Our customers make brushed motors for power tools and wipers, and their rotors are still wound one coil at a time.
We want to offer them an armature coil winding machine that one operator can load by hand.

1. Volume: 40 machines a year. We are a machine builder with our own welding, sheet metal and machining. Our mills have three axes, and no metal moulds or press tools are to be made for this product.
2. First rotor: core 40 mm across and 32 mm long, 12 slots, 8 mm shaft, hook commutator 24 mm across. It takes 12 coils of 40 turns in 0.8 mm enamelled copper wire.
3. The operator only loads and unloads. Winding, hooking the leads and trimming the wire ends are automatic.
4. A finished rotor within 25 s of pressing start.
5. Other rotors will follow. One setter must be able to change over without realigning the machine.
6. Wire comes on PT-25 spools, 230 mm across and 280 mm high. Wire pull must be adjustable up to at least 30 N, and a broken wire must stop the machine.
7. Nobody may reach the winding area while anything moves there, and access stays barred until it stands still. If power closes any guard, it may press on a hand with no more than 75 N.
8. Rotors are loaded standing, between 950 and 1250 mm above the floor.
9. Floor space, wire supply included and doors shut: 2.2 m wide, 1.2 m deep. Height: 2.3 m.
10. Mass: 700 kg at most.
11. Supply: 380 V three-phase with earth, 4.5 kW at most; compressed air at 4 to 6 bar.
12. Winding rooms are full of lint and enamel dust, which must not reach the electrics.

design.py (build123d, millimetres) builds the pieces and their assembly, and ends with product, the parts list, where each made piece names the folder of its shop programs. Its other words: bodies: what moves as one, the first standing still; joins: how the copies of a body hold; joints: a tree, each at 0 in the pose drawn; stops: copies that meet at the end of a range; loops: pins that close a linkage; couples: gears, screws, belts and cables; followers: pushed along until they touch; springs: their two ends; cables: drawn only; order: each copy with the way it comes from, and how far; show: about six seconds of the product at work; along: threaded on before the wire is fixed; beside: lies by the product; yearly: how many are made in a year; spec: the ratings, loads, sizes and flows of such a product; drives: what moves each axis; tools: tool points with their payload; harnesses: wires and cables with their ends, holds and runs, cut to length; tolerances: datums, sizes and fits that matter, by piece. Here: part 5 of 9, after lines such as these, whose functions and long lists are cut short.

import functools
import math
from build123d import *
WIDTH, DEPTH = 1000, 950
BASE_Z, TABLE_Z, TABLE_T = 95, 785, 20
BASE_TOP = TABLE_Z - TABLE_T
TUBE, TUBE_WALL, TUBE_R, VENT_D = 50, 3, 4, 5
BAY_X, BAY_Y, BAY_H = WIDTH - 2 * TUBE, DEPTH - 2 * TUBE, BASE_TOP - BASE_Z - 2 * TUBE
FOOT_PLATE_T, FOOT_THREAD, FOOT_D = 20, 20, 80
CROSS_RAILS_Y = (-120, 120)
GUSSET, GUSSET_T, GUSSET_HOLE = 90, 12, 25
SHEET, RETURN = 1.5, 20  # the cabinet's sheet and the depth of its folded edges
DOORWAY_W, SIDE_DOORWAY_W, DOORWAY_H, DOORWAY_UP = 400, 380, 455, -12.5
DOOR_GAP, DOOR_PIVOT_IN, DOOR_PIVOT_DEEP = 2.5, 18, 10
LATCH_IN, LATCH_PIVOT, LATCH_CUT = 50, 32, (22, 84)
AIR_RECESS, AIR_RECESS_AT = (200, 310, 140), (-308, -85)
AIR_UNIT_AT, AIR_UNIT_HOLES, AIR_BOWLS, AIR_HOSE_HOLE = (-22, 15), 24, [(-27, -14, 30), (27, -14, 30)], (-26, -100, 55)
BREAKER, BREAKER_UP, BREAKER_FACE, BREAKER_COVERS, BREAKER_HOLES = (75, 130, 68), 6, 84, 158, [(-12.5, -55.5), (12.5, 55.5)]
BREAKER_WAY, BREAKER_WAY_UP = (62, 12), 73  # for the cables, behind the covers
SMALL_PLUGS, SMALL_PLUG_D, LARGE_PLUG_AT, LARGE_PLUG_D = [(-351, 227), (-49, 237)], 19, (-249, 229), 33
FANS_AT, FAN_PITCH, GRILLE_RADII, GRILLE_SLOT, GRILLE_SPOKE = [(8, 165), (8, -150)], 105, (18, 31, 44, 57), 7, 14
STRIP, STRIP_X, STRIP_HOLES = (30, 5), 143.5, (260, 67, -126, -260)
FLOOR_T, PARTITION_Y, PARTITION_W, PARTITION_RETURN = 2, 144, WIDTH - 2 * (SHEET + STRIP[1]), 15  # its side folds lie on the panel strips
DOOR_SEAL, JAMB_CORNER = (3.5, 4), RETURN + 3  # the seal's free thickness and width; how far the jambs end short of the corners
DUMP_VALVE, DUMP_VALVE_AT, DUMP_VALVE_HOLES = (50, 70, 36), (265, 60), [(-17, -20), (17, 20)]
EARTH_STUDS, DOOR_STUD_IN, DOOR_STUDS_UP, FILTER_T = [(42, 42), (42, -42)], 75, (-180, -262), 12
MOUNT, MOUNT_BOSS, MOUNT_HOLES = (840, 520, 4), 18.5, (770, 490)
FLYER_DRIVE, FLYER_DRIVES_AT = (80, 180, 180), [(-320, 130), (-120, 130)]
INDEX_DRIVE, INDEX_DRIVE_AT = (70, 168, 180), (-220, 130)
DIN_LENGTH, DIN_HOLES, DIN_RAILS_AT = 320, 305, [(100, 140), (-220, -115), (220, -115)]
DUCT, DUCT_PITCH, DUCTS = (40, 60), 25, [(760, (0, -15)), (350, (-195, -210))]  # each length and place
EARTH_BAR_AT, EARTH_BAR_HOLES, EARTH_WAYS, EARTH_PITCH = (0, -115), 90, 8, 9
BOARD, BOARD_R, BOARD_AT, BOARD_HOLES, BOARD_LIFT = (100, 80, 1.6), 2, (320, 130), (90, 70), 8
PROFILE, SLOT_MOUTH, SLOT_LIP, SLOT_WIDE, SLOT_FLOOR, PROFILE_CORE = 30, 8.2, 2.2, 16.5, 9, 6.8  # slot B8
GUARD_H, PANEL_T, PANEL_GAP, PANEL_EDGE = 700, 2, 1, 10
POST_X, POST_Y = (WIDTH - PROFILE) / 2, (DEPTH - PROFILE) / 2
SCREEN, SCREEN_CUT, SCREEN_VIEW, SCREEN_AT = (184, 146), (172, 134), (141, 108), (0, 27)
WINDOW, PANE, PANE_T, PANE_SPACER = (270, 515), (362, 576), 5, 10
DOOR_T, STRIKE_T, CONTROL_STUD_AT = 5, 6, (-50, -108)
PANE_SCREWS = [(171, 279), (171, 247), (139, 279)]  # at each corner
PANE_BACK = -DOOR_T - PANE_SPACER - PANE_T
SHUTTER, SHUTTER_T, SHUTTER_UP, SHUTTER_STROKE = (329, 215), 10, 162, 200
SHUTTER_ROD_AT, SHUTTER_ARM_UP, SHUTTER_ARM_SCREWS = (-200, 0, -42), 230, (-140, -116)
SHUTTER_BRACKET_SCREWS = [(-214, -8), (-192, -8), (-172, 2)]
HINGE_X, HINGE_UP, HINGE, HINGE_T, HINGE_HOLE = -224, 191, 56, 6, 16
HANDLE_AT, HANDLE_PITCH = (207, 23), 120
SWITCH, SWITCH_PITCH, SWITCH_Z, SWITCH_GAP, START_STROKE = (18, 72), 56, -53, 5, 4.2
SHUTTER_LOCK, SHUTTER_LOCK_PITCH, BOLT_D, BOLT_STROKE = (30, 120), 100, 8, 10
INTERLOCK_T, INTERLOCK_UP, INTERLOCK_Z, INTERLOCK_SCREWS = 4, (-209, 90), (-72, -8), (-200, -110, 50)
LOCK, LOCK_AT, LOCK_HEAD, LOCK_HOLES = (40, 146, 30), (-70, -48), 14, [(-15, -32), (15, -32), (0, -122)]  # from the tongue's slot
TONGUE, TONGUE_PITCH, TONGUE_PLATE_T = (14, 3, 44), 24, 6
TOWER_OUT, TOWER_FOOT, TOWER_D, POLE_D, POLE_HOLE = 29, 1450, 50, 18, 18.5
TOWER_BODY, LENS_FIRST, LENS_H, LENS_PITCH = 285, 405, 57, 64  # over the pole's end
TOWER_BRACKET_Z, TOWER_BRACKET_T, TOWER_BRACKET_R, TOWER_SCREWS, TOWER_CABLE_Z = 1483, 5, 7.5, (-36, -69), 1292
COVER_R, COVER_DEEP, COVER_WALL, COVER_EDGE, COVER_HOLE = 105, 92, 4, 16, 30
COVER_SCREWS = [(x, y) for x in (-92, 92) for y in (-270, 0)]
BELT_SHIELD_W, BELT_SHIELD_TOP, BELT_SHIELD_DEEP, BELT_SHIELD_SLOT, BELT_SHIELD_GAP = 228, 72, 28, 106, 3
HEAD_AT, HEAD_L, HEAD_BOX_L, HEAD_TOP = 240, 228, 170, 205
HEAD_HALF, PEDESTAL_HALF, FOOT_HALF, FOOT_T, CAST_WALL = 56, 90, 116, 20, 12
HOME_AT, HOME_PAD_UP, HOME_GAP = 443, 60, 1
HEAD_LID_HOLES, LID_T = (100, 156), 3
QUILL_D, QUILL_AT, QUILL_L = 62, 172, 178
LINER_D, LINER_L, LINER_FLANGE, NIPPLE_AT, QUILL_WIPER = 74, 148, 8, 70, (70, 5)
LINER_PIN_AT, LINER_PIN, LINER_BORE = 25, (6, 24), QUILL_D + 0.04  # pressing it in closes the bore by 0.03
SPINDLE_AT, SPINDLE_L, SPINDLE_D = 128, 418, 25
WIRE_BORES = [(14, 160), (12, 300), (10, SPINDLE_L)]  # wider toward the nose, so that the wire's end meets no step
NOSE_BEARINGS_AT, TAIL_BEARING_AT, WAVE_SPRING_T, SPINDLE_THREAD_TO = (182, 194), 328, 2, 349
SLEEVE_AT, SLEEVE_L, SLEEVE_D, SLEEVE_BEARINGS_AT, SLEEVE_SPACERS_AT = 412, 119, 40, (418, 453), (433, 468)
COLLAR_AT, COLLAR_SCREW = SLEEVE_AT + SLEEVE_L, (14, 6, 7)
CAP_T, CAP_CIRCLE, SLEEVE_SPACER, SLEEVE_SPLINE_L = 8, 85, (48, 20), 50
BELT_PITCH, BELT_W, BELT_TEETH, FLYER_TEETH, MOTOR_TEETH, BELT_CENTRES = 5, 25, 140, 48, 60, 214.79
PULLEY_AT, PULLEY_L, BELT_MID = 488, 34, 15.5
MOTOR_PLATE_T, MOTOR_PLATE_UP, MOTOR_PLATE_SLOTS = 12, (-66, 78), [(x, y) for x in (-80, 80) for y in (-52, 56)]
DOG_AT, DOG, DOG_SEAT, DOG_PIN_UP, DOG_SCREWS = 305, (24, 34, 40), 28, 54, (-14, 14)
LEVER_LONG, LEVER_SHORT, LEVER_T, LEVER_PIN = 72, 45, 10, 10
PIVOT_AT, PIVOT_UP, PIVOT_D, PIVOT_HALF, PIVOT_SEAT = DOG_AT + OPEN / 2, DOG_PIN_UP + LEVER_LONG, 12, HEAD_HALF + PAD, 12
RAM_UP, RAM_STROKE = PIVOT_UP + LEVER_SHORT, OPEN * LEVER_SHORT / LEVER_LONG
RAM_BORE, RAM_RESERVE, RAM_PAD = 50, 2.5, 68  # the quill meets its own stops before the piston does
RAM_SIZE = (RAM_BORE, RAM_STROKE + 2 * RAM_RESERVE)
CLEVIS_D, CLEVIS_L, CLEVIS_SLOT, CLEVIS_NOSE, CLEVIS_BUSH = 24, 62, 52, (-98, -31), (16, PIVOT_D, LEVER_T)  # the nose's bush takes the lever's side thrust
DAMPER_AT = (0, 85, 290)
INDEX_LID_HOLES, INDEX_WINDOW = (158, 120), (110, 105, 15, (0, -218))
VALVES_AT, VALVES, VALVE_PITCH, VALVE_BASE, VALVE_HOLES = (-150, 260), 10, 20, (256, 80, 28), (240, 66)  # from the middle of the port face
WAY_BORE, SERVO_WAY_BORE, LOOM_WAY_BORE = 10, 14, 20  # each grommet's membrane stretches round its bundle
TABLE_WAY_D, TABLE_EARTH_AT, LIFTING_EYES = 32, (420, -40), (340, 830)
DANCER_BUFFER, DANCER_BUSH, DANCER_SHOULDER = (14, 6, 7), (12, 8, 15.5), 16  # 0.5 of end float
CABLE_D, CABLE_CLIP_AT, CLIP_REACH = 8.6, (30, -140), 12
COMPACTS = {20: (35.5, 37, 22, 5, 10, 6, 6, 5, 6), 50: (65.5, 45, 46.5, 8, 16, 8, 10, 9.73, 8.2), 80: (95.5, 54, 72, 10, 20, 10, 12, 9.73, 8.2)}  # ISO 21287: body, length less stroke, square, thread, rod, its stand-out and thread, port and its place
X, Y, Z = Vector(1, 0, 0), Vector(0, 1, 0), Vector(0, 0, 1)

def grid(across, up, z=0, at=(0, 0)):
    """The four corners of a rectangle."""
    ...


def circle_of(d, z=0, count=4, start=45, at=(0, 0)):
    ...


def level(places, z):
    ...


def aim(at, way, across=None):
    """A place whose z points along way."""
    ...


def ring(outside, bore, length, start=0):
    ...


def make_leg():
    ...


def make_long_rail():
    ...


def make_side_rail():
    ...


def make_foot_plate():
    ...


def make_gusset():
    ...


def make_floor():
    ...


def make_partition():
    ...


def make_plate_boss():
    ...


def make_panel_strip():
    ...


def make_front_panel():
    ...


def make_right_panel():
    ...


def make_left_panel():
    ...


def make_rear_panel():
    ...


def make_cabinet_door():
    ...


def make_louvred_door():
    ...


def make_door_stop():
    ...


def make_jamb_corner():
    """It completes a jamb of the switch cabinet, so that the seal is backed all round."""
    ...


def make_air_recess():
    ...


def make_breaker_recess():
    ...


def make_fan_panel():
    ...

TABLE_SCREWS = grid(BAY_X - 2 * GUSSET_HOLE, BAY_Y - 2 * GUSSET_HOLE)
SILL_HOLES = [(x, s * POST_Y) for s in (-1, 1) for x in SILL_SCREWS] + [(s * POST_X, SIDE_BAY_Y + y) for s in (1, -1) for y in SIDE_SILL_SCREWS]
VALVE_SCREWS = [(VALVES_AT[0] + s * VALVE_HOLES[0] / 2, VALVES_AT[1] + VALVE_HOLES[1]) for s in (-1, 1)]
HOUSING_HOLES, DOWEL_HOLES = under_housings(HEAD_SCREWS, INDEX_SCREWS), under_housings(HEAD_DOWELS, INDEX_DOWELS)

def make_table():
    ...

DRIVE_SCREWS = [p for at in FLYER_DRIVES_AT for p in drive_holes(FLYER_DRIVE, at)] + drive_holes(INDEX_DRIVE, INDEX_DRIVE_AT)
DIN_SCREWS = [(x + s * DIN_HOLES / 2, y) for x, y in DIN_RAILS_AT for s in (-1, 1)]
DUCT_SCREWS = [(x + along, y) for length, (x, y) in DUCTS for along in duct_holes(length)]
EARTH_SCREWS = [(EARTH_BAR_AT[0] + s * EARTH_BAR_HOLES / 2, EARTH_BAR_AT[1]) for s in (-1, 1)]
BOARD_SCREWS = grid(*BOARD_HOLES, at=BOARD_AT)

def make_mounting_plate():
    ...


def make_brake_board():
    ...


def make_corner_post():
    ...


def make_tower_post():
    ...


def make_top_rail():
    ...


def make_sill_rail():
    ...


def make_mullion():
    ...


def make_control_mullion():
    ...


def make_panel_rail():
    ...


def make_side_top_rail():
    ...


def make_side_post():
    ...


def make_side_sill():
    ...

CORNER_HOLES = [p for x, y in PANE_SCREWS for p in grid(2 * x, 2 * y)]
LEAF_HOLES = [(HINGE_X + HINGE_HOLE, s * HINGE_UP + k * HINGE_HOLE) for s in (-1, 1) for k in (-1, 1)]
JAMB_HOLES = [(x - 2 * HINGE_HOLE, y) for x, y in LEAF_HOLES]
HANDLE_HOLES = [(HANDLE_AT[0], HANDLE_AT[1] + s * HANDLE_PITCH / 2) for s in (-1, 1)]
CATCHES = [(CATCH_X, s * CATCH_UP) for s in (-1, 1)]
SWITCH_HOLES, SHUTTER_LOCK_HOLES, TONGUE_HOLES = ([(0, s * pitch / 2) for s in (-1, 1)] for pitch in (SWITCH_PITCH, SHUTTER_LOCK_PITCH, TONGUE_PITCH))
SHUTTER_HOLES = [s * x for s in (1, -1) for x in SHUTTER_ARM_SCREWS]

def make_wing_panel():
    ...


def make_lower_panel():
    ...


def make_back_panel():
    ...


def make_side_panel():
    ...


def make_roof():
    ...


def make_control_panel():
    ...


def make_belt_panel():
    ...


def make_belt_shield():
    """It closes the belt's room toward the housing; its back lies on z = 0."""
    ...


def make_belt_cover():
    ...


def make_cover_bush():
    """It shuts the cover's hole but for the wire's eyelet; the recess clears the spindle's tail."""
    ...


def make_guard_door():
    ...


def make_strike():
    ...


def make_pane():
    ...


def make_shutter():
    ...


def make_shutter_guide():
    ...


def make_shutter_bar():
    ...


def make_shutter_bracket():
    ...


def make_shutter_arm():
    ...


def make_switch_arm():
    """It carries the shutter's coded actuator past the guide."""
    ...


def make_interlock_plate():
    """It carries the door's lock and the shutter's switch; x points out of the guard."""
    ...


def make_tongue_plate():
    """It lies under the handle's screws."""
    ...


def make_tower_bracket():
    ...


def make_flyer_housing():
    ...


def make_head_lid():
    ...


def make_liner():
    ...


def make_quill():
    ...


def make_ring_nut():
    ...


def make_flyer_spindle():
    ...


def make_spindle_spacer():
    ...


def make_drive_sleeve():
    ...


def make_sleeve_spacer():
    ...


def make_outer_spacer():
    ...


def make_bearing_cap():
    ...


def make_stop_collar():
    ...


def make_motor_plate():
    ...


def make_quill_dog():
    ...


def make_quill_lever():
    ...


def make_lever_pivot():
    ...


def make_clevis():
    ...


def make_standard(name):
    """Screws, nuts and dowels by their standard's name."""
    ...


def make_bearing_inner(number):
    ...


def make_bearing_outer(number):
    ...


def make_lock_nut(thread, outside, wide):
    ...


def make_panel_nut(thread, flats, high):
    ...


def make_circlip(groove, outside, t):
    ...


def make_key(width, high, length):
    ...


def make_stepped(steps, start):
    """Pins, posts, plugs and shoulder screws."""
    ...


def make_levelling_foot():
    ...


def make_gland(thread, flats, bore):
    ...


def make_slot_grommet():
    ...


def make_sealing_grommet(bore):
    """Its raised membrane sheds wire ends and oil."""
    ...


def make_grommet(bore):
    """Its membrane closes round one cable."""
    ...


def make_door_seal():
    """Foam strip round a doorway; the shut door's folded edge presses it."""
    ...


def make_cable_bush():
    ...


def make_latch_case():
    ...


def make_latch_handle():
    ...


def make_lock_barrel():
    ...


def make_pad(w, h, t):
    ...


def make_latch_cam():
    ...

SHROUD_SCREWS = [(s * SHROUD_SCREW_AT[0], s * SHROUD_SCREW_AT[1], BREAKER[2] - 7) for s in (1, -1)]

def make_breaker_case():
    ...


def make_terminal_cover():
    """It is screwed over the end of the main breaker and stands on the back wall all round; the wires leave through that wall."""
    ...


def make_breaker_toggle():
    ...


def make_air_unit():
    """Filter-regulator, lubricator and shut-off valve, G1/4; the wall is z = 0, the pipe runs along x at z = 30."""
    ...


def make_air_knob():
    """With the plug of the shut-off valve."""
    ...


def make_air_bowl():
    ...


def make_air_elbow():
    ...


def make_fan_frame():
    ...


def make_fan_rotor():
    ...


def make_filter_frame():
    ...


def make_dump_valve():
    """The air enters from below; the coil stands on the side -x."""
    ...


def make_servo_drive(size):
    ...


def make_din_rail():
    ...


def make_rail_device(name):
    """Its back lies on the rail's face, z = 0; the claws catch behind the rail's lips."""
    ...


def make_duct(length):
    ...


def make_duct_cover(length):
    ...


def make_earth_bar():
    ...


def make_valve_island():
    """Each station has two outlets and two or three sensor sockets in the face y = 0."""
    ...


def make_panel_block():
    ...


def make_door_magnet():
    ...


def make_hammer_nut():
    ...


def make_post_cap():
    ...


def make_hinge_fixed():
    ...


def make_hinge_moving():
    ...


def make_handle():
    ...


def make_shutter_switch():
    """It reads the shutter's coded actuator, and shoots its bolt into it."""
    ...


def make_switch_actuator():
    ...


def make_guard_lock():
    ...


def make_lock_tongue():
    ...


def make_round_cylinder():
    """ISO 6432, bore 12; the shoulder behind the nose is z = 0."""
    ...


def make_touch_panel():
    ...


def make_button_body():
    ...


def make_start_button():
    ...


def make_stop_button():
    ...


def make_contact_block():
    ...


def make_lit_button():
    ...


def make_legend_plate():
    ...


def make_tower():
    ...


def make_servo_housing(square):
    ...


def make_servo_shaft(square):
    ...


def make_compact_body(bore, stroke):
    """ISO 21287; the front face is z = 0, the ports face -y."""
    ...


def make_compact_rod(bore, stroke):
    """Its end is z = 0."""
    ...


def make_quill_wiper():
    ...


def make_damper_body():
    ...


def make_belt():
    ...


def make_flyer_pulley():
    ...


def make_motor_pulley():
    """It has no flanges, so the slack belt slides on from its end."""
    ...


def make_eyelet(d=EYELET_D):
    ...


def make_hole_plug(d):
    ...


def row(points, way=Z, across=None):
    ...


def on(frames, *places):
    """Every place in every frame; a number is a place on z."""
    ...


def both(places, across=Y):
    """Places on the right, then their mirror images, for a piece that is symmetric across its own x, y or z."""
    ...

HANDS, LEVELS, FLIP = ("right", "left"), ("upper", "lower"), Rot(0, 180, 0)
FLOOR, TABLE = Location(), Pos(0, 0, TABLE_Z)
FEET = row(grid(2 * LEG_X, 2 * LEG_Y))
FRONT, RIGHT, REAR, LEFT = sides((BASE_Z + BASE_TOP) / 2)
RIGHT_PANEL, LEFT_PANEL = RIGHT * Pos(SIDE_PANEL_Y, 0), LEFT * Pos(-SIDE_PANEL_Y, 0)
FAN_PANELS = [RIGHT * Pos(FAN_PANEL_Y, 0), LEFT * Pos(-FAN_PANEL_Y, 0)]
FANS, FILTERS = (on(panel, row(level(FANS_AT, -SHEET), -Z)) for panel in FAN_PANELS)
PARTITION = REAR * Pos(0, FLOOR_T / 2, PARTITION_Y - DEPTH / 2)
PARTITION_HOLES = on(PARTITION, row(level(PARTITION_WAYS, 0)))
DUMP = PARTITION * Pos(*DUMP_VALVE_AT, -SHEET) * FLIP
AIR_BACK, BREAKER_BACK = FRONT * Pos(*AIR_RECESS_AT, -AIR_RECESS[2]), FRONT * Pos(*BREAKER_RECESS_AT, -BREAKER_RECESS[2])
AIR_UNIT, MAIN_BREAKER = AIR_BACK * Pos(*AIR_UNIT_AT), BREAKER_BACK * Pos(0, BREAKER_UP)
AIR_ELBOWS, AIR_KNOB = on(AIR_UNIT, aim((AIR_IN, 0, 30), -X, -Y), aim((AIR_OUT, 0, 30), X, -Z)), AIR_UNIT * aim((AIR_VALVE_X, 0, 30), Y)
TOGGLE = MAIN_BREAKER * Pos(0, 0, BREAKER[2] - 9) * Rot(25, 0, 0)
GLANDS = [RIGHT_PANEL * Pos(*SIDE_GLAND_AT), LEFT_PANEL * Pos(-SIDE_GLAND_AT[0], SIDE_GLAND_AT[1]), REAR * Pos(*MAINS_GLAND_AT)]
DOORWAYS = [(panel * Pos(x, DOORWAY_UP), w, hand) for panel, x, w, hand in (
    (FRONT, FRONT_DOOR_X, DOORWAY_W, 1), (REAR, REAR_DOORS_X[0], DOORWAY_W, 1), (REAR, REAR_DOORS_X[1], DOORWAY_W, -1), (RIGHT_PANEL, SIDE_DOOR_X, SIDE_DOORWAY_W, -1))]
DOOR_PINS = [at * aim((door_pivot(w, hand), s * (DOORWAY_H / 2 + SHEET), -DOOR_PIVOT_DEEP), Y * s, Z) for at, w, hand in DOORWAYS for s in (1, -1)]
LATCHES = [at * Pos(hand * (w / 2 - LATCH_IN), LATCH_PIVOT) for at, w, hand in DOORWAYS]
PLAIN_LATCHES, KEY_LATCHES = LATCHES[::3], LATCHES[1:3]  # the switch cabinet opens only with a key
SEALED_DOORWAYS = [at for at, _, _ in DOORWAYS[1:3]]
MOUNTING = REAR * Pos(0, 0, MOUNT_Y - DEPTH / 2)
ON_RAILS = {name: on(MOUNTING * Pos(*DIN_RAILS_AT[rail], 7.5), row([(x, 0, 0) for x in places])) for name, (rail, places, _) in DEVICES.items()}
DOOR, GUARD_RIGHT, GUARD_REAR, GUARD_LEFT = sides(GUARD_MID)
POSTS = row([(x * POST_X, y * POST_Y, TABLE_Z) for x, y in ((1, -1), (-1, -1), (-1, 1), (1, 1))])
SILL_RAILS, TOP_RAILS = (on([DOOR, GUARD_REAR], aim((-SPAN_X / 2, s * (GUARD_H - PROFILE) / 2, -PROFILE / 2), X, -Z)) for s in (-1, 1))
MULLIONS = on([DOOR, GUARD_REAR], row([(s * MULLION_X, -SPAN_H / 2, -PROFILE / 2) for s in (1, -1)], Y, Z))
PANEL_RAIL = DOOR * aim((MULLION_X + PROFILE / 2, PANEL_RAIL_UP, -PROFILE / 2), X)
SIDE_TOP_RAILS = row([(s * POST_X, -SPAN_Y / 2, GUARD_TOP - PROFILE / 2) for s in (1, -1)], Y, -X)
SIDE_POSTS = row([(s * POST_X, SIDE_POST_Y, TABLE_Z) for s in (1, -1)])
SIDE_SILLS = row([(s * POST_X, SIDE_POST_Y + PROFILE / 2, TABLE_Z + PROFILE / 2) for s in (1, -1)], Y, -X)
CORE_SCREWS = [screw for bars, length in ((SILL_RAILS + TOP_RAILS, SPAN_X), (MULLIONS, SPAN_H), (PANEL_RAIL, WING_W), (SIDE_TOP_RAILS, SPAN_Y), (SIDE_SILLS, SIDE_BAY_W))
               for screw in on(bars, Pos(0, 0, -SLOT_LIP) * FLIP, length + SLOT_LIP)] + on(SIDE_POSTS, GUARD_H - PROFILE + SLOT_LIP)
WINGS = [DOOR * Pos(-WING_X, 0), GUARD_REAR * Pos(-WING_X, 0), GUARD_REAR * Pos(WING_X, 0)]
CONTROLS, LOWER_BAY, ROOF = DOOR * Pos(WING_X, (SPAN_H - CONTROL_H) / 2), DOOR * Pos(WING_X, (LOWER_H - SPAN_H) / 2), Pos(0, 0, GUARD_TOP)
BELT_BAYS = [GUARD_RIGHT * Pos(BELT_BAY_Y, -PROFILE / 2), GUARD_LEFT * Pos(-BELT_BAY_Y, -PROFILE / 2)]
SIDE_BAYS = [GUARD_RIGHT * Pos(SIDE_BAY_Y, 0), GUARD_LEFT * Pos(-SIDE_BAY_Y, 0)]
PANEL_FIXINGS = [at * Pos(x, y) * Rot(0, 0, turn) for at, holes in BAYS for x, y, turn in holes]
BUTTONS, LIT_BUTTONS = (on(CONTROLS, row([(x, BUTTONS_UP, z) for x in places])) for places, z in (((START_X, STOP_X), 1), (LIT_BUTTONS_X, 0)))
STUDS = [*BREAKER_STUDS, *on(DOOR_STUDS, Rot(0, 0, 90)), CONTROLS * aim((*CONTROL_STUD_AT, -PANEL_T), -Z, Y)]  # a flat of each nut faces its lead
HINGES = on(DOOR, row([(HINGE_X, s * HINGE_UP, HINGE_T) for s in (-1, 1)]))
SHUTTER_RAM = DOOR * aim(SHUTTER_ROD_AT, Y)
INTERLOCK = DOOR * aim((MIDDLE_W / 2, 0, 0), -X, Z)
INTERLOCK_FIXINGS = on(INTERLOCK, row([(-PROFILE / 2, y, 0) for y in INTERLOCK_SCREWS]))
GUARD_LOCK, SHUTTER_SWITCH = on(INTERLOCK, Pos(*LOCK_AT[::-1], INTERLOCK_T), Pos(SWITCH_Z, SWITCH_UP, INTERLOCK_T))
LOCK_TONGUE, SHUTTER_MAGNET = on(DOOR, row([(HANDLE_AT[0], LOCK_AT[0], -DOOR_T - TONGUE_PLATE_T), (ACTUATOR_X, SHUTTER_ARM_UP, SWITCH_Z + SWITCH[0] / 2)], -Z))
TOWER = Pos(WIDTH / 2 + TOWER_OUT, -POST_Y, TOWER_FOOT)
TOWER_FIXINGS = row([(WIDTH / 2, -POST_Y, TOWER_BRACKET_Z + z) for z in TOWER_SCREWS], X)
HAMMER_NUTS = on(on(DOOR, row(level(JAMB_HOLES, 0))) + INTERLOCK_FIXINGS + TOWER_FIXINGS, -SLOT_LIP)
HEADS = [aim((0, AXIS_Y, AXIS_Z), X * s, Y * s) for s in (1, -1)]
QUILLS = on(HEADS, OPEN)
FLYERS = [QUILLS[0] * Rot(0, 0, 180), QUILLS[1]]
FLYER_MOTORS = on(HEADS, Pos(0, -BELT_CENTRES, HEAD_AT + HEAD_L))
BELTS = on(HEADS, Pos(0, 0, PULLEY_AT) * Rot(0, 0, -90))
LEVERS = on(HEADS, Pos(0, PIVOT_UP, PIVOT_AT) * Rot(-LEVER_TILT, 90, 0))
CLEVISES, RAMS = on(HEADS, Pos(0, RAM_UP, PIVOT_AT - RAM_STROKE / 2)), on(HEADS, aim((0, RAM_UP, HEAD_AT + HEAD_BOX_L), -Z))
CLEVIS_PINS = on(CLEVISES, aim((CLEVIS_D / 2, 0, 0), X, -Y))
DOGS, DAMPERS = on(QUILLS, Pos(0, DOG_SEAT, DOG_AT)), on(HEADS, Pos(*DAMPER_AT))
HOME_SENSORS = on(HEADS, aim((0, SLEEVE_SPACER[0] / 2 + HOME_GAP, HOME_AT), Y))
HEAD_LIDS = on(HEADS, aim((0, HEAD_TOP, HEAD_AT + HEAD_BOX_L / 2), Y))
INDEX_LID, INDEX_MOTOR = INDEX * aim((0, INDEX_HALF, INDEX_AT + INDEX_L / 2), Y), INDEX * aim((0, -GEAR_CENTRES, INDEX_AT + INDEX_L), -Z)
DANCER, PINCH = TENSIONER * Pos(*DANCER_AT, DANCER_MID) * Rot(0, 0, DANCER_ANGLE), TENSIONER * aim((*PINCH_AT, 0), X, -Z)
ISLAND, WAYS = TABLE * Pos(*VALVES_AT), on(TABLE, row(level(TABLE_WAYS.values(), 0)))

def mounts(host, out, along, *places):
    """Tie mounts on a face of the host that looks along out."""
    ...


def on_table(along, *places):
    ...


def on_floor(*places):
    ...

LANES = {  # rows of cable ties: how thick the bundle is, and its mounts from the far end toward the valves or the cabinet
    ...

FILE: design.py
    "air": (8, mounts("Air recess-1", Y, Z, (-245, AIR_RECESS[2] + SHEET - DEPTH / 2, 248)) + on_floor(*((-DUMP_VALVE_AT[0], y) for y in (-235, -90, 55)))
            + mounts("Partition-1", -Y, Z, *((-DUMP_VALVE_AT[0], PARTITION_Y - SHEET, z) for z in (240, 350)))),
    "island": (8, mounts("Partition-1", -Y, Z, (-DUMP_VALVE_AT[0], PARTITION_Y - SHEET, 600)) + on_table(Y, (-268, 175)))}
TIES = {f"{lane} {n + 1}": (d, *mount) for lane, (d, row_of_mounts) in LANES.items() for n, mount in enumerate(row_of_mounts)}


def through_bolts(bore, stroke):
    """The heads of four screws behind a compact cylinder."""
    return row(grid(COMPACTS[bore][2], COMPACTS[bore][2], -COMPACTS[bore][1] - stroke), -Z)


# Some screws serve twice: the board's lock the dancers' bushes, the dancer weights' also stand in the tension plates' edges,
# and those of strikes, switch and cable clips also hold the interlock plate, the guard lock and its tongue.
STANDARDS = {
    "ISO4762 M3x20": "Block screw, Form weight screw, Sensor screw", "ISO4762 M3x25": "Dancer weight screw", "ISO4762 M4x8": "Drive screw", "ISO4762 M4x10": "Form screw", "ISO4762 M4x12": "Earth bar screw",
    "ISO4762 M4x16": "Anchor screw, Dump valve screw, Slot key screw", "ISO4762 M4x20": "Actuator screw", "ISO4762 M4x50": "Gripper cylinder screw", "ISO4762 M4x65": "Shield cylinder screw", "ISO4762 M4x80": "Swing cylinder screw",
    "ISO4762 M5x10": "Bumper screw", "ISO4762 M5x12": "Air unit screw, Lift plate screw, Earth screw", "ISO4762 M5x14": "Dancer axle, Pinch block screw", "ISO4762 M5x16": "Flyer axle, Collar screw, Lift foot screw",
    "ISO4762 M5x20": "Plate axle, Switch screw, Form clamp screw", "ISO4762 M5x25": "Wiper screw", "ISO4762 M5x40": "Valve screw",
    "ISO4762 M6x12": "Dog screw, Cover screw", "ISO4762 M6x16": "Cap screw, Arm screw, Weight screw", "ISO4762 M6x20": "Index motor screw, Holder screw, Yoke screw",
    "ISO4762 M6x25": "Hub clamp screw", "ISO4762 M6x30": "Sill screw, Post screw", "ISO4762 M6x70": "Swing bracket screw", "ISO4762 M6x90": "Quill cylinder screw",
    "ISO4762 M8x16": "Mounting screw, Pusher bar screw", "ISO4762 M8x20": "Flyer motor screw, Bridge screw, Pusher foot screw", "ISO4762 M8x25": "Motor plate screw", "ISO4762 M8x30": "Lift base screw", "ISO4762 M8x75": "Release cylinder screw",
    "ISO4762 M10x20": "Table screw", "ISO4762 M10x30": "Bracket screw", "ISO4762 M12x35": "Housing screw", "ISO4017 M12x16": "Release button",
    "ISO7380 M3x6": "Board screw", "ISO7380 M3x8": "Terminal cover screw", "ISO7380 M3x12": "Junction screw, Blade screw", "ISO7380 M4x8": "Rail screw, Clip screw", "ISO7380 M4x12": "Fan screw, Brake screw", "ISO7380 M4x16": "Breaker screw, Shutter screw",
    "ISO7380 M5x8": "Cam screw, Spring clamp screw", "ISO7380 M5x10": "Fan panel screw", "ISO7380 M5x12": "Panel screw, Tower screw, Lid screw, Strike screw, Shutter bracket screw", "ISO7380 M5x30": "Pane screw",
    "ISO7380 M6x20": "Handle screw", "ISO7380 M8x20": "Core screw", "ISO10642 M5x12": "Jamb screw", "ISO10642 M5x20": "Leaf screw",
    "ISO4026 M4x6": "Wheel set screw", "ISO4026 M5x6": "Pinion set screw", "ISO4026 M5x8": "Shield set screw", "ISO4026 M6x12": "Hub set screw, Pulley set screw",
    "ISO4032 M4": "Fan nut, Breaker nut, Dump valve nut", "ISO4032 M5": "Air unit nut, Leaf nut, Earth nut", "ISO4035 M6": "Dancer nut", "ISO4035 M8": "Push pin nut", "ISO4035 M8x1": "Sensor nut, Home sensor nut", "ISO4035 M12x1": "Damper nut", "ISO4035 M20": "Foot nut",
    # the thin nuts with fine threads are sold as ISO 8675
    "ISO2338 4x14": "Form dowel", "ISO2338 5x18": "Roller pin", "ISO2338 6x14": "Dancer stop", "ISO2338 6x24": "Liner pin", "ISO2338 8x30": "Housing dowel", "ISO2338 8x60": "Carrier pin", "ISO2338 10x24": "Dog pin"}
FASTENERS = {name: standard for standard, names in STANDARDS.items() for name in names.split(", ")}
SHARED = {  # one article with several uses: its copies are numbered through these in turn
    "Block screw": "4 Block screw, 4 Form weight screw, 2 Sensor screw", "Anchor screw": "2 Dump valve screw, 2 Slot key screw, 4 Anchor screw", "Cover screw": "8 Cover screw, 4 Dog screw",
    "Cap screw": "8 Cap screw, 4 Arm screw, 4 Weight screw", "Holder screw": "4 Index motor screw, 4 Holder screw, 1 Yoke screw", "Post screw": "10 Sill screw, 6 Post screw",
    "Mounting screw": "4 Mounting screw, 4 Pusher bar screw", "Bridge screw": "8 Flyer motor screw, 2 Bridge screw, 4 Pusher foot screw", "Blade screw": "4 Blade screw, 6 Junction screw",
    "Fan screw": "16 Fan screw, 6 Brake screw", "Shutter screw": "2 Breaker screw, 4 Shutter screw", "Cam screw": "4 Cam screw, 2 Spring clamp screw",
    "Panel screw": f"{len(PANEL_FIXINGS)} Panel screw, 3 Shutter bracket screw, 2 Tower screw, 12 Lid screw", "Hub set screw": "2 Pulley set screw, 2 Hub set screw",
    "Fan nut": "2 Dump valve nut, 2 Breaker nut, 16 Fan nut", "Leaf nut": "2 Air unit nut, 4 Leaf nut", "Sensor nut": "2 Home sensor nut, 2 Sensor nut"}


def make_fastener(name):
    return make_standard(FASTENERS[name])


def article(use):
    """The piece that serves a use, and how many of its copies come before."""
    for name, listing in SHARED.items():
        counts, uses = zip(*(item.split(" ", 1) for item in listing.split(", ")))
        if use in uses:
            return name, sum(map(int, counts[:uses.index(use)]))
    return use, 0


if __name__ == "__main__":
    assembly = Compound(children=[
        # ---- Base
        *on(FEET, BASE_Z + FOOT_PLATE_T) * make_leg(),  # Leg
        *on(FEET, BASE_Z) * make_foot_plate(),  # Foot plate
        *(on([FRONT, REAR], row([(-BAY_X / 2, s * (BAY_H + TUBE) / 2, -TUBE / 2) for s in (-1, 1)], X)) + row([(-BAY_X / 2, y, BASE_TOP - TUBE / 2) for y in CROSS_RAILS_Y], X)) * make_long_rail(),  # Long rail
        *on([RIGHT, LEFT], row([(-BAY_Y / 2, s * (BAY_H + TUBE) / 2, -TUBE / 2) for s in (-1, 1)], X)) * make_side_rail(),  # Side rail
        *[Pos(*at) * Rot(0, 0, turn) for at, turn in zip(grid(BAY_X, BAY_Y, BASE_TOP - GUSSET_T), (0, 270, 90, 180))] * make_gusset(),  # Gusset
        Pos(0, 0, BASE_Z + TUBE) * make_floor(),  # Floor-1
        PARTITION * make_partition(),  # Partition-1
        *PARTITION_HOLES[:2] * make_grommet(CABLE_D),  # Lead grommet
        *PARTITION_HOLES[2:4] * make_grommet(10),  # Partition grommet
        PARTITION_HOLES[4] * make_grommet(5),  # Valve grommet-1
        DUMP * make_dump_valve(),  # Dump valve-1
        *on(DUMP, row(level(DUMP_VALVE_HOLES, 10))) * make_fastener("Dump valve screw"),  # Anchor screw
        *on(DUMP, row(level(DUMP_VALVE_HOLES, -SHEET), -Z)) * make_fastener("Dump valve nut"),  # Fan nut
        *STUDS * make_stepped([(6.5, 0.8), (5, 12)], 0),  # Earth stud
        *on(STUDS, 1.8) * make_fastener("Earth nut"),  # Earth nut
        *on(MOUNTING, row(grid(*MOUNT_HOLES, -MOUNT_BOSS - MOUNT[2]))) * make_plate_boss(),  # Plate boss
        *on(FAN_PANELS, row([(s * STRIP_X, 0, -SHEET - STRIP[1]) for s in (-1, 1)])) * make_panel_strip(),  # Panel strip
        FRONT * make_front_panel(),  # Front panel-1
        RIGHT_PANEL * make_right_panel(),  # Right panel-1
        REAR * make_rear_panel(),  # Rear panel-1
        LEFT_PANEL * make_left_panel(),  # Left panel-1
        AIR_BACK * Pos(0, 0, -SHEET) * FLIP * make_air_recess(),  # Air recess-1
        BREAKER_BACK * Pos(0, 0, -SHEET) * FLIP * make_breaker_recess(),  # Breaker recess-1
        *[at * Pos(hand * (w / 2 - 60), DOORWAY_H / 2, -RETURN) for at, w, hand in DOORWAYS] * make_door_stop(),  # Door stop
        *on(SEALED_DOORWAYS, [aim((s * DOORWAY_W / 2, n * (DOORWAY_H + SHEET - JAMB_CORNER) / 2, -(RETURN + SHEET) / 2), X * s, Z) for s in (-1, 1) for n in (-1, 1)]) * make_jamb_corner(),  # Jamb corner
        *on(SEALED_DOORWAYS, -RETURN) * make_door_seal(),  # Door seal
        *FEET * make_levelling_foot(),  # Levelling foot
        *on(FEET, Pos(0, 0, BASE_Z) * FLIP) * make_fastener("Foot nut"),  # Foot nut
        *[at * Rot(0, 0, 90 - 90 * hand) for at, _, hand in DOORWAYS[:3]] * make_cabinet_door(),  # Cabinet door
        DOORWAYS[3][0] * make_louvred_door(),  # Louvred door-1
        *DOOR_PINS * make_stepped([(6, -6.45), (5, -5.7), (6, 0), (10, 2)], -8.5),  # Door pin
        *on(DOOR_PINS, -SHEET - DOOR_GAP) * ring(12, 6.4, DOOR_GAP),  # Door washer
        *on(DOOR_PINS, -6.42) * make_circlip(5, 11, 0.7),  # Door clip
        *on(LATCHES, Pos(0, -LATCH_PIVOT)) * make_latch_case(),  # Latch case
        *on(KEY_LATCHES, Pos(0, -LATCH_PIVOT - 20, 3)) * make_lock_barrel(),  # Lock barrel
        *on(PLAIN_LATCHES, Pos(0, -LATCH_PIVOT - 20, 3)) * make_pad(16, 16, 2),  # Latch button
        *LATCHES * make_latch_handle(),  # Latch handle
        *[at * Pos(0, 0, -RETURN - 0.2) * Rot(0, 0, 90 - 90 * doorway[2]) for at, doorway in zip(LATCHES, DOORWAYS)] * make_latch_cam(),  # Latch cam
        *on(LATCHES, Pos(0, 0, -RETURN - 3.2) * FLIP) * make_fastener("Cam screw"),  # Cam screw
        *on(FRONT, row(level(SMALL_PLUGS, 0))) * make_hole_plug(SMALL_PLUG_D),  # Small plug
        FRONT * Pos(*LARGE_PLUG_AT) * make_hole_plug(LARGE_PLUG_D),  # Large plug-1
        *GLANDS[:2] * make_gland(16, 19, 9),  # Gland
        *on(GLANDS[:2], -SHEET - 5) * make_panel_nut(16, 22, 5),  # Gland nut
        GLANDS[2] * make_gland(20, 24, 10),  # Mains gland-1
        GLANDS[2] * Pos(0, 0, -SHEET - 5) * make_panel_nut(20, 26, 5),  # Mains gland nut-1
        AIR_UNIT * make_air_unit(),  # Air unit-1
        *on(AIR_UNIT, row(AIR_BOWLS, -Y)) * make_air_bowl(),  # Air bowl
        AIR_UNIT * Pos(AIR_BOWLS[0][0], 0, 62) * make_pad(22, 22, 1),  # Air gauge-1
        AIR_KNOB * make_air_knob(),  # Air knob-1
        *AIR_ELBOWS * make_air_elbow(),  # Air elbow
        *on(AIR_UNIT, row([(0, s * AIR_UNIT_HOLES, 4) for s in (-1, 1)])) * make_fastener("Air unit screw"),  # Air unit screw
        *on(AIR_UNIT, row([(0, s * AIR_UNIT_HOLES, -SHEET) for s in (-1, 1)], -Z)) * make_fastener("Air unit nut"),  # Leaf nut
        MAIN_BREAKER * make_breaker_case(),  # Main breaker-1
        *on(MAIN_BREAKER, 0, Rot(0, 0, 180)) * make_terminal_cover(),  # Terminal cover
        *on(on(MAIN_BREAKER, row(SHROUD_SCREWS)), 1.5) * make_fastener("Terminal cover screw"),  # Terminal cover screw
        *on(MAIN_BREAKER, row([(0, s * BREAKER_WAY_UP, 0) for s in (-1, 1)])) * make_slot_grommet(),  # Slot grommet
        TOGGLE * make_breaker_toggle(),  # Breaker toggle-1
        *on(MAIN_BREAKER, row(level(BREAKER_HOLES, 10))) * make_fastener("Breaker screw"),  # Shutter screw
        *on(MAIN_BREAKER, row(level(BREAKER_HOLES, -SHEET), -Z)) * make_fastener("Breaker nut"),  # Fan nut
        *FAN_PANELS * make_fan_panel(),  # Fan panel
        *on(FAN_PANELS, row([(s * STRIP_X, y, 0) for s in (-1, 1) for y in STRIP_HOLES])) * make_fastener("Fan panel screw"),  # Fan panel screw
        *FANS * make_fan_frame(),  # Fan frame
        *FANS * make_fan_rotor(),  # Fan rotor
        *FILTERS * make_filter_frame(),  # Filter frame
        *FILTERS * make_stepped([(118, FILTER_T - 2)], 0),  # Filter mat
        *on(FANS + FILTERS, row(grid(FAN_PITCH, FAN_PITCH, -SHEET), -Z)) * make_fastener("Fan screw"),  # Fan screw
        *on(FANS + FILTERS, row(grid(FAN_PITCH, FAN_PITCH, 5))) * make_fastener("Fan nut"),  # Fan nut
        TABLE * make_table(),  # Table-1
        *on(TABLE, row(level(TABLE_SCREWS, -11))) * make_fastener("Table screw"),  # Table screw
        *WAYS[:3] * make_sealing_grommet(SERVO_WAY_BORE),  # Servo grommet
        *WAYS[4:] * make_sealing_grommet(WAY_BORE),  # Grommet
        WAYS[3] * make_sealing_grommet(LOOM_WAY_BORE),  # Loom grommet-1
        ISLAND * make_valve_island(),  # Valve island-1
        *on(TABLE, row(level(VALVE_SCREWS, VALVE_BASE[2]))) * make_fastener("Valve screw"),  # Valve screw
        TABLE * Pos(*TABLE_EARTH_AT, 1) * make_fastener("Earth screw"),  # Earth screw-1
        # ---- Switch cabinet
        MOUNTING * make_mounting_plate(),  # Mounting plate-1
        *on(MOUNTING, row(grid(*MOUNT_HOLES))) * make_fastener("Mounting screw"),  # Mounting screw
        *on(MOUNTING, row(level(FLYER_DRIVES_AT, 0))) * make_servo_drive(FLYER_DRIVE),  # Flyer drive
        MOUNTING * Pos(*INDEX_DRIVE_AT) * make_servo_drive(INDEX_DRIVE),  # Index drive-1
        *on(MOUNTING, row(level(DRIVE_SCREWS, 3))) * make_fastener("Drive screw"),  # Drive screw
        *on(MOUNTING, row(level(DIN_RAILS_AT, 0))) * make_din_rail(),  # Device rail
        MOUNTING * Pos(*DUCTS[0][1]) * make_duct(DUCTS[0][0]),  # Upper duct-1
        MOUNTING * Pos(*DUCTS[1][1]) * make_duct(DUCTS[1][0]),  # Lower duct-1
        MOUNTING * Pos(*DUCTS[0][1]) * make_duct_cover(DUCTS[0][0]),  # Upper duct cover-1
        MOUNTING * Pos(*DUCTS[1][1]) * make_duct_cover(DUCTS[1][0]),  # Lower duct cover-1
        *on(MOUNTING, row(level(DIN_SCREWS, 1) + level(DUCT_SCREWS, 2))) * make_fastener("Rail screw"),  # Rail screw
        *ON_RAILS["Power supply"] * make_rail_device("Power supply"),  # Power supply
        *ON_RAILS["Circuit protector"] * make_rail_device("Circuit protector"),  # Circuit protector
        *ON_RAILS["Controller"] * make_rail_device("Controller"),  # Controller
        *ON_RAILS["Extension module"] * make_rail_device("Extension module"),  # Extension module
        *ON_RAILS["Safety relay"] * make_rail_device("Safety relay"),  # Safety relay
        *ON_RAILS["Safety timer"] * make_rail_device("Safety timer"),  # Safety timer
        *ON_RAILS["Shutter relay"] * make_rail_device("Shutter relay"),  # Shutter relay
        *ON_RAILS["Branch breaker"] * make_rail_device("Branch breaker"),  # Branch breaker
        *ON_RAILS["Contactor"] * make_rail_device("Contactor"),  # Contactor
        *ON_RAILS["Control breaker"] * make_rail_device("Control breaker"),  # Control breaker
        *ON_RAILS["End stop"] * make_rail_device("End stop"),  # End stop
        *ON_RAILS["Terminal"] * make_rail_device("Terminal"),  # Terminal
        MOUNTING * Pos(*EARTH_BAR_AT) * make_earth_bar(),  # Earth bar-1
        *on(MOUNTING, row(level(EARTH_SCREWS, 8))) * make_fastener("Earth bar screw"),  # Earth bar screw
        *on(MOUNTING, row(level(BOARD_SCREWS, -MOUNT[2]))) * ring(4.2, 3, BOARD_LIFT + MOUNT[2]),  # Standoff
        MOUNTING * Pos(*BOARD_AT, BOARD_LIFT) * make_brake_board(),  # Brake board-1
        *(on(MOUNTING, row(level(BOARD_SCREWS, BOARD_LIFT + BOARD[2]))) + both(on(DANCER, aim((0, DANCER_BUSH[0] / 2 + 6, 0), Y)))) * make_fastener("Board screw"),  # Board screw
        # ---- Guard
        POSTS[0] * make_tower_post(),  # Tower post-1
        *POSTS[1:] * make_corner_post(),  # Corner post
        *on(POSTS, GUARD_H) * make_post_cap(),  # Post cap
        *SILL_RAILS * make_sill_rail(),  # Sill rail
        *TOP_RAILS * make_top_rail(),  # Top rail
        MULLIONS[0] * make_control_mullion(),  # Control mullion-1
        *MULLIONS[1:] * make_mullion(),  # Mullion
        PANEL_RAIL * make_panel_rail(),  # Panel rail-1
        *SIDE_TOP_RAILS * make_side_top_rail(),  # Side top rail
        *SIDE_POSTS * make_side_post(),  # Side post
        *SIDE_SILLS * make_side_sill(),  # Side sill
        *CORE_SCREWS * make_fastener("Core screw"),  # Core screw
        *on(TABLE, row(level(SILL_HOLES, PROFILE - SLOT_FLOOR))) * make_fastener("Sill screw"),  # Post screw
        *PANEL_FIXINGS * make_panel_block(),  # Panel block
        *PANEL_FIXINGS * make_fastener("Panel screw"),  # Panel screw
        *WINGS * make_wing_panel(),  # Wing panel
        GUARD_REAR * make_back_panel(),  # Back panel-1
        CONTROLS * make_control_panel(),  # Control panel-1
        LOWER_BAY * make_lower_panel(),  # Lower panel-1
        *on(BELT_BAYS[0], 0, PANEL_T - WIDTH) * make_belt_panel(),  # Belt panel
        *on(HEADS, Pos(0, 0, WIDTH / 2 - PANEL_T - BELT_SHIELD_DEEP) * FLIP) * make_belt_shield(),  # Belt shield
        *SIDE_BAYS * make_side_panel(),  # Side panel
        ROOF * make_roof(),  # Roof-1
        *on(HEADS, WIDTH / 2) * make_belt_cover(),  # Belt cover
        *on(HEADS, WIDTH / 2 + COVER_DEEP) * make_cover_bush(),  # Cover bush
        *on(HEADS, row(level(COVER_SCREWS, WIDTH / 2 - PANEL_T), -Z)) * make_fastener("Cover screw"),  # Cover screw
        CONTROLS * Pos(*SCREEN_AT) * make_touch_panel(),  # Touch panel-1
        CONTROLS * Pos(*SCREEN_AT, 4) * make_pad(*SCREEN_VIEW, 1),  # Touch screen-1
        *on(BUTTONS, -1) * make_legend_plate(),  # Legend plate
        BUTTONS[0] * make_button_body(),  # Start bezel-1
        BUTTONS[0] * make_start_button(),  # Start button-1
        BUTTONS[1] * make_button_body(),  # Stop bezel-1
        BUTTONS[1] * make_stop_button(),  # Stop button-1
        *on(BUTTONS, -PANEL_T - 5) * make_panel_nut(22, 26, 4),  # Button nut
        *BUTTONS * make_contact_block(),  # Contact block
        *LIT_BUTTONS * make_lit_button(),  # Lit button
        *on(LIT_BUTTONS, 6) * make_pad(20, 20, 3),  # Button lens
        *on(LIT_BUTTONS, -PANEL_T - 4) * make_panel_nut(16, 19, 4),  # Lit button nut
        DOOR * make_guard_door(),  # Guard door-1
        *HINGES * make_hinge_fixed(),  # Jamb leaf
        *HINGES * make_hinge_moving(),  # Door leaf
        *HAMMER_NUTS * make_hammer_nut(),  # Hammer nut
        *on(DOOR, row(level(JAMB_HOLES, HINGE_T))) * make_fastener("Jamb screw"),  # Jamb screw
        *on(DOOR, row(level(LEAF_HOLES, HINGE_T))) * make_fastener("Leaf screw"),  # Leaf screw
        *on(DOOR, row(level(LEAF_HOLES, -DOOR_T), -Z)) * make_fastener("Leaf nut"),  # Leaf nut
        DOOR * Pos(*HANDLE_AT) * make_handle(),  # Handle-1
        *on(DOOR, row(level(HANDLE_HOLES, -DOOR_T - TONGUE_PLATE_T), -Z)) * make_fastener("Handle screw"),  # Handle screw
        *on(DOOR, row(level(CATCHES, 0))) * ring(25, 5.3, 2),  # Strike washer
        *on(DOOR, row(level(CATCHES, -DOOR_T), -Z)) * make_strike(),  # Strike
        *(on(DOOR, row(level(CATCHES, 2))) + on(INTERLOCK_FIXINGS, INTERLOCK_T)) * make_fastener("Strike screw"),  # Strike screw
        *[DOOR * Pos(x, y) * Rot(0, 0, math.copysign(90, y)) for x, y in CATCHES] * make_door_magnet(),  # Door magnet
        DOOR * Pos(0, 0, PANE_BACK) * make_pane(),  # Pane-1
        *on(DOOR, row(level(CORNER_HOLES, -DOOR_T), -Z)) * ring(12, 5.3, PANE_SPACER),  # Pane spacer
        *on(DOOR, row(CORNER_HOLES)) * make_fastener("Pane screw"),  # Pane screw
        *on([DOOR, DOOR * Rot(0, 0, 180)], Pos(PANE[0] / 2, 0, PANE_BACK)) * make_shutter_guide(),  # Shutter guide

        *on(DOOR, row([(0, s * PANE_SCREWS[2][1], PANE_BACK) for s in (-1, 1)], -Z)) * make_shutter_bar(),  # Shutter bar
        DOOR * Pos(0, SHUTTER_UP, PANE_BACK - 0.2) * make_shutter(),  # Shutter-1
        DOOR * Pos(0, SHUTTER_ARM_UP) * Pos(*SHUTTER_ROD_AT) * make_shutter_arm(),  # Shutter arm-1
        *on(DOOR, row([(x, SHUTTER_ARM_UP, PANE_BACK - 2.7) for x in SHUTTER_HOLES])) * make_fastener("Shutter screw"),  # Shutter screw
        DOOR * Pos(*SHUTTER_ROD_AT) * make_shutter_bracket(),  # Shutter bracket-1
        *on(DOOR, row(level(SHUTTER_BRACKET_SCREWS, 0))) * make_fastener("Shutter bracket screw"),  # Panel screw
        SHUTTER_RAM * make_round_cylinder(),  # Shutter cylinder-1
        SHUTTER_RAM * make_stepped([(6, SHUTTER_ARM_UP + 8)], -32),  # Shutter piston-1
        INTERLOCK * make_interlock_plate(),  # Interlock plate-1
        GUARD_LOCK * make_guard_lock(),  # Guard lock-1
        DOOR * Pos(HANDLE_AT[0], 0, -DOOR_T) * make_tongue_plate(),  # Tongue plate-1
        LOCK_TONGUE * make_lock_tongue(),  # Lock tongue-1
        SHUTTER_SWITCH * make_shutter_switch(),  # Shutter switch-1
        SHUTTER_SWITCH * make_stepped([(BOLT_D, SWITCH[0])], 0.5),  # Shutter bolt-1
        *(on(SHUTTER_SWITCH, row(level(SHUTTER_LOCK_HOLES, 12))) + on(GUARD_LOCK, row(level(LOCK_HOLES, LOCK[2] / 2)))) * make_fastener("Switch screw"),  # Switch screw
        DOOR * Pos(0, SHUTTER_ARM_UP) * make_switch_arm(),  # Switch arm-1
        SHUTTER_MAGNET * make_switch_actuator(),  # Switch actuator-1
        *on(SHUTTER_MAGNET, row(level(SWITCH_HOLES, 12))) * make_fastener("Actuator screw"),  # Actuator screw
        Pos(WIDTH / 2, -POST_Y, TOWER_BRACKET_Z) * make_tower_bracket(),  # Tower bracket-1
        *on(TOWER_FIXINGS, TOWER_BRACKET_T) * make_fastener("Tower screw"),  # Panel screw
        aim((WIDTH / 2, -POST_Y, TOWER_CABLE_Z), X) * make_cable_bush(),  # Cable bush-1
        TOWER * ring(POLE_D, 7.2, TOWER_BODY),  # Tower pole-1
        *on(TOWER, TOWER_BRACKET_Z - TOWER_FOOT, TOWER_BRACKET_Z - TOWER_FOOT - TOWER_BRACKET_T - 6) * make_panel_nut(POLE_D, 24, 6),  # Pole nut
        TOWER * make_tower(),  # Tower-1
        TOWER * ring(TOWER_D, TOWER_D - 6, LENS_H, LENS_FIRST),  # Green lens-1
        TOWER * ring(TOWER_D, TOWER_D - 6, LENS_H, LENS_FIRST + LENS_PITCH),  # Amber lens-1
        TOWER * ring(TOWER_D, TOWER_D - 6, LENS_H, LENS_FIRST + 2 * LENS_PITCH),  # Red lens-1
        # ---- Flyer heads; the first copies are on the right
        *on(HEADS, HEAD_AT) * make_flyer_housing(),  # Flyer housing
        *on(TABLE, row(level(HOUSING_HOLES, FOOT_T))) * make_fastener("Housing screw"),  # Housing screw
        *on(TABLE, row(level(DOWEL_HOLES, -10))) * make_fastener("Housing dowel"),  # Housing dowel
        *HEAD_LIDS * make_head_lid(),  # Head lid
        *(on(HEAD_LIDS, row(grid(*HEAD_LID_HOLES, LID_T))) + on(INDEX_LID, row(grid(*INDEX_LID_HOLES, LID_T)))) * make_fastener("Lid screw"),  # Panel screw
        *on(HEADS, HEAD_AT) * make_liner(),  # Liner
        *on(HEADS, aim((HEAD_HALF, 0, HEAD_AT + LINER_PIN_AT), -X)) * make_fastener("Liner pin"),  # Liner pin
        *on(HEADS, aim((HEAD_HALF, 0, HEAD_AT + NIPPLE_AT), X)) * make_stepped([(6, 0), (8, 4), (4.5, 8), (6.5, 12)], -6),  # Grease nipple
        *on(HEADS, HEAD_AT - LINER_FLANGE) * make_quill_wiper(),  # Quill wiper
        *HOME_SENSORS * make_stepped([(8, 50)], 0),  # Home sensor
        *on(HEADS, aim((0, HOME_PAD_UP, HOME_AT), Y)) * make_fastener("Home sensor nut"),  # Sensor nut
        *on(QUILLS, TAIL_BEARING_AT - WAVE_SPRING_T) * ring(46.5, 39, WAVE_SPRING_T),  # Wave washer
        *on(QUILLS, QUILL_AT) * make_quill(),  # Quill
        *on(QUILLS, QUILL_AT) * make_ring_nut(),  # Ring nut
        *on(QUILLS, *NOSE_BEARINGS_AT) * make_bearing_outer("7005"),  # Nose bearing outer
        *on(QUILLS, *NOSE_BEARINGS_AT) * make_bearing_inner("7005"),  # Nose bearing inner
        *on(QUILLS, TAIL_BEARING_AT) * make_bearing_outer("6005"),  # Tail bearing outer
        *on(QUILLS, TAIL_BEARING_AT) * make_bearing_inner("6005"),  # Tail bearing inner
        *on(FLYERS, SPINDLE_AT) * make_flyer_spindle(),  # Flyer spindle
        *on(FLYERS, NOSE_BEARINGS_AT[1] + 12) * make_spindle_spacer(),  # Spindle spacer
        *on(FLYERS, TAIL_BEARING_AT + 12) * make_lock_nut(25, 38, 7),  # Spindle nut
        *on(FLYERS, Pos(0, 0, SPINDLE_AT) * FLIP) * make_eyelet(WIRE_BORES[0][0]),  # Nose eyelet
        *on(FLYERS, SPINDLE_AT + SPINDLE_L) * make_eyelet(WIRE_BORES[-1][0]),  # Tail eyelet
        *on(FLYERS, COLLAR_AT) * make_stop_collar(),  # Stop collar
        *on(FLYERS, Pos(0, 0, COLLAR_AT) * aim(COLLAR_SCREW, Y)) * make_fastener("Collar screw"),  # Collar screw
        *DOGS * make_quill_dog(),  # Quill dog
        *on(DOGS, row([(0, 5.5, z) for z in DOG_SCREWS], Y)) * make_fastener("Dog screw"),  # Cover screw
        *on(DOGS, aim((-12, DOG_PIN_UP - DOG_SEAT, 0), X)) * make_fastener("Dog pin"),  # Dog pin
        *LEVERS * make_quill_lever(),  # Quill lever
        *(LEVERS + on(HEADS, Pos(0, RAM_UP, HEAD_AT + CAST_WALL - LEVER_T / 2))) * ring(*CLEVIS_BUSH, -LEVER_T / 2),  # Lever bush
        *LEVERS * make_lever_pivot(),  # Lever pivot
        *on(LEVERS, -PIVOT_HALF - 1.05, PIVOT_HALF + 0.05) * make_circlip(11.5, 16, 1),  # Pivot clip
        *CLEVISES * make_clevis(),  # Clevis
        *CLEVIS_PINS * make_stepped([(LEVER_PIN - 0.04, -CLEVIS_D - 1.2), (8, -CLEVIS_D - 0.1), (LEVER_PIN - 0.04, 0), (14, 2)], -CLEVIS_D - 3),  # Clevis pin
        *on(CLEVIS_PINS, -CLEVIS_D - 1.15) * make_circlip(8, 16, 1),  # Clevis clip
        *RAMS * make_compact_body(*RAM_SIZE),  # Quill cylinder
        *on(RAMS, COMPACTS[RAM_BORE][5] + RAM_RESERVE + RAM_STROKE) * make_compact_rod(*RAM_SIZE),  # Quill piston
        *on(RAMS, through_bolts(*RAM_SIZE)) * make_fastener("Quill cylinder screw"),  # Quill cylinder screw
        *DAMPERS * make_damper_body(),  # Damper
        *DAMPERS * make_stepped([(3.2, 13), (9, 17)], -8),  # Damper rod
        *on(HEADS, Pos(0, DAMPER_AT[1], HEAD_AT + 14)) * make_fastener("Damper nut"),  # Damper nut
        *on(HEADS, SLEEVE_AT) * make_drive_sleeve(),  # Drive sleeve
        *on(HEADS, *SLEEVE_BEARINGS_AT) * make_bearing_outer("6008"),  # Sleeve bearing outer
        *on(HEADS, *SLEEVE_BEARINGS_AT) * make_bearing_inner("6008"),  # Sleeve bearing inner
        *on(HEADS, *SLEEVE_SPACERS_AT) * make_sleeve_spacer(),  # Sleeve spacer
        *on(HEADS, SLEEVE_SPACERS_AT[0]) * make_outer_spacer(),  # Outer spacer
        *on(HEADS, HEAD_AT + HEAD_L) * make_bearing_cap(),  # Bearing cap
        *on(HEADS, row(circle_of(CAP_CIRCLE, HEAD_AT + HEAD_L + CAP_T))) * make_fastener("Cap screw"),  # Cap screw
        *on(HEADS, aim((0, SLEEVE_D / 2 - 5, PULLEY_AT + PULLEY_L / 2), Y, Z)) * make_key(12, 8, 28),  # Sleeve key
        *BELTS * make_flyer_pulley(),  # Flyer pulley
        *on(BELTS, PULLEY_L) * make_lock_nut(40, 58, 9),  # Sleeve nut
        *on(BELTS, BELT_MID) * make_belt(),  # Belt
        *on(BELTS, Pos(BELT_CENTRES, 0)) * make_motor_pulley(),  # Motor pulley
        *on(BELTS, aim((BELT_CENTRES - 26.2, 0, BELT_MID), -X)) * make_fastener("Pulley set screw"),  # Hub set screw
        *FLYER_MOTORS * make_motor_plate(),  # Motor plate
        *on(FLYER_MOTORS, row(level(MOTOR_PLATE_SLOTS, MOTOR_PLATE_T))) * make_fastener("Motor plate screw"),  # Motor plate screw
        *FLYER_MOTORS * make_servo_housing(130),  # Flyer motor
        *FLYER_MOTORS * make_servo_shaft(130),  # Flyer motor shaft
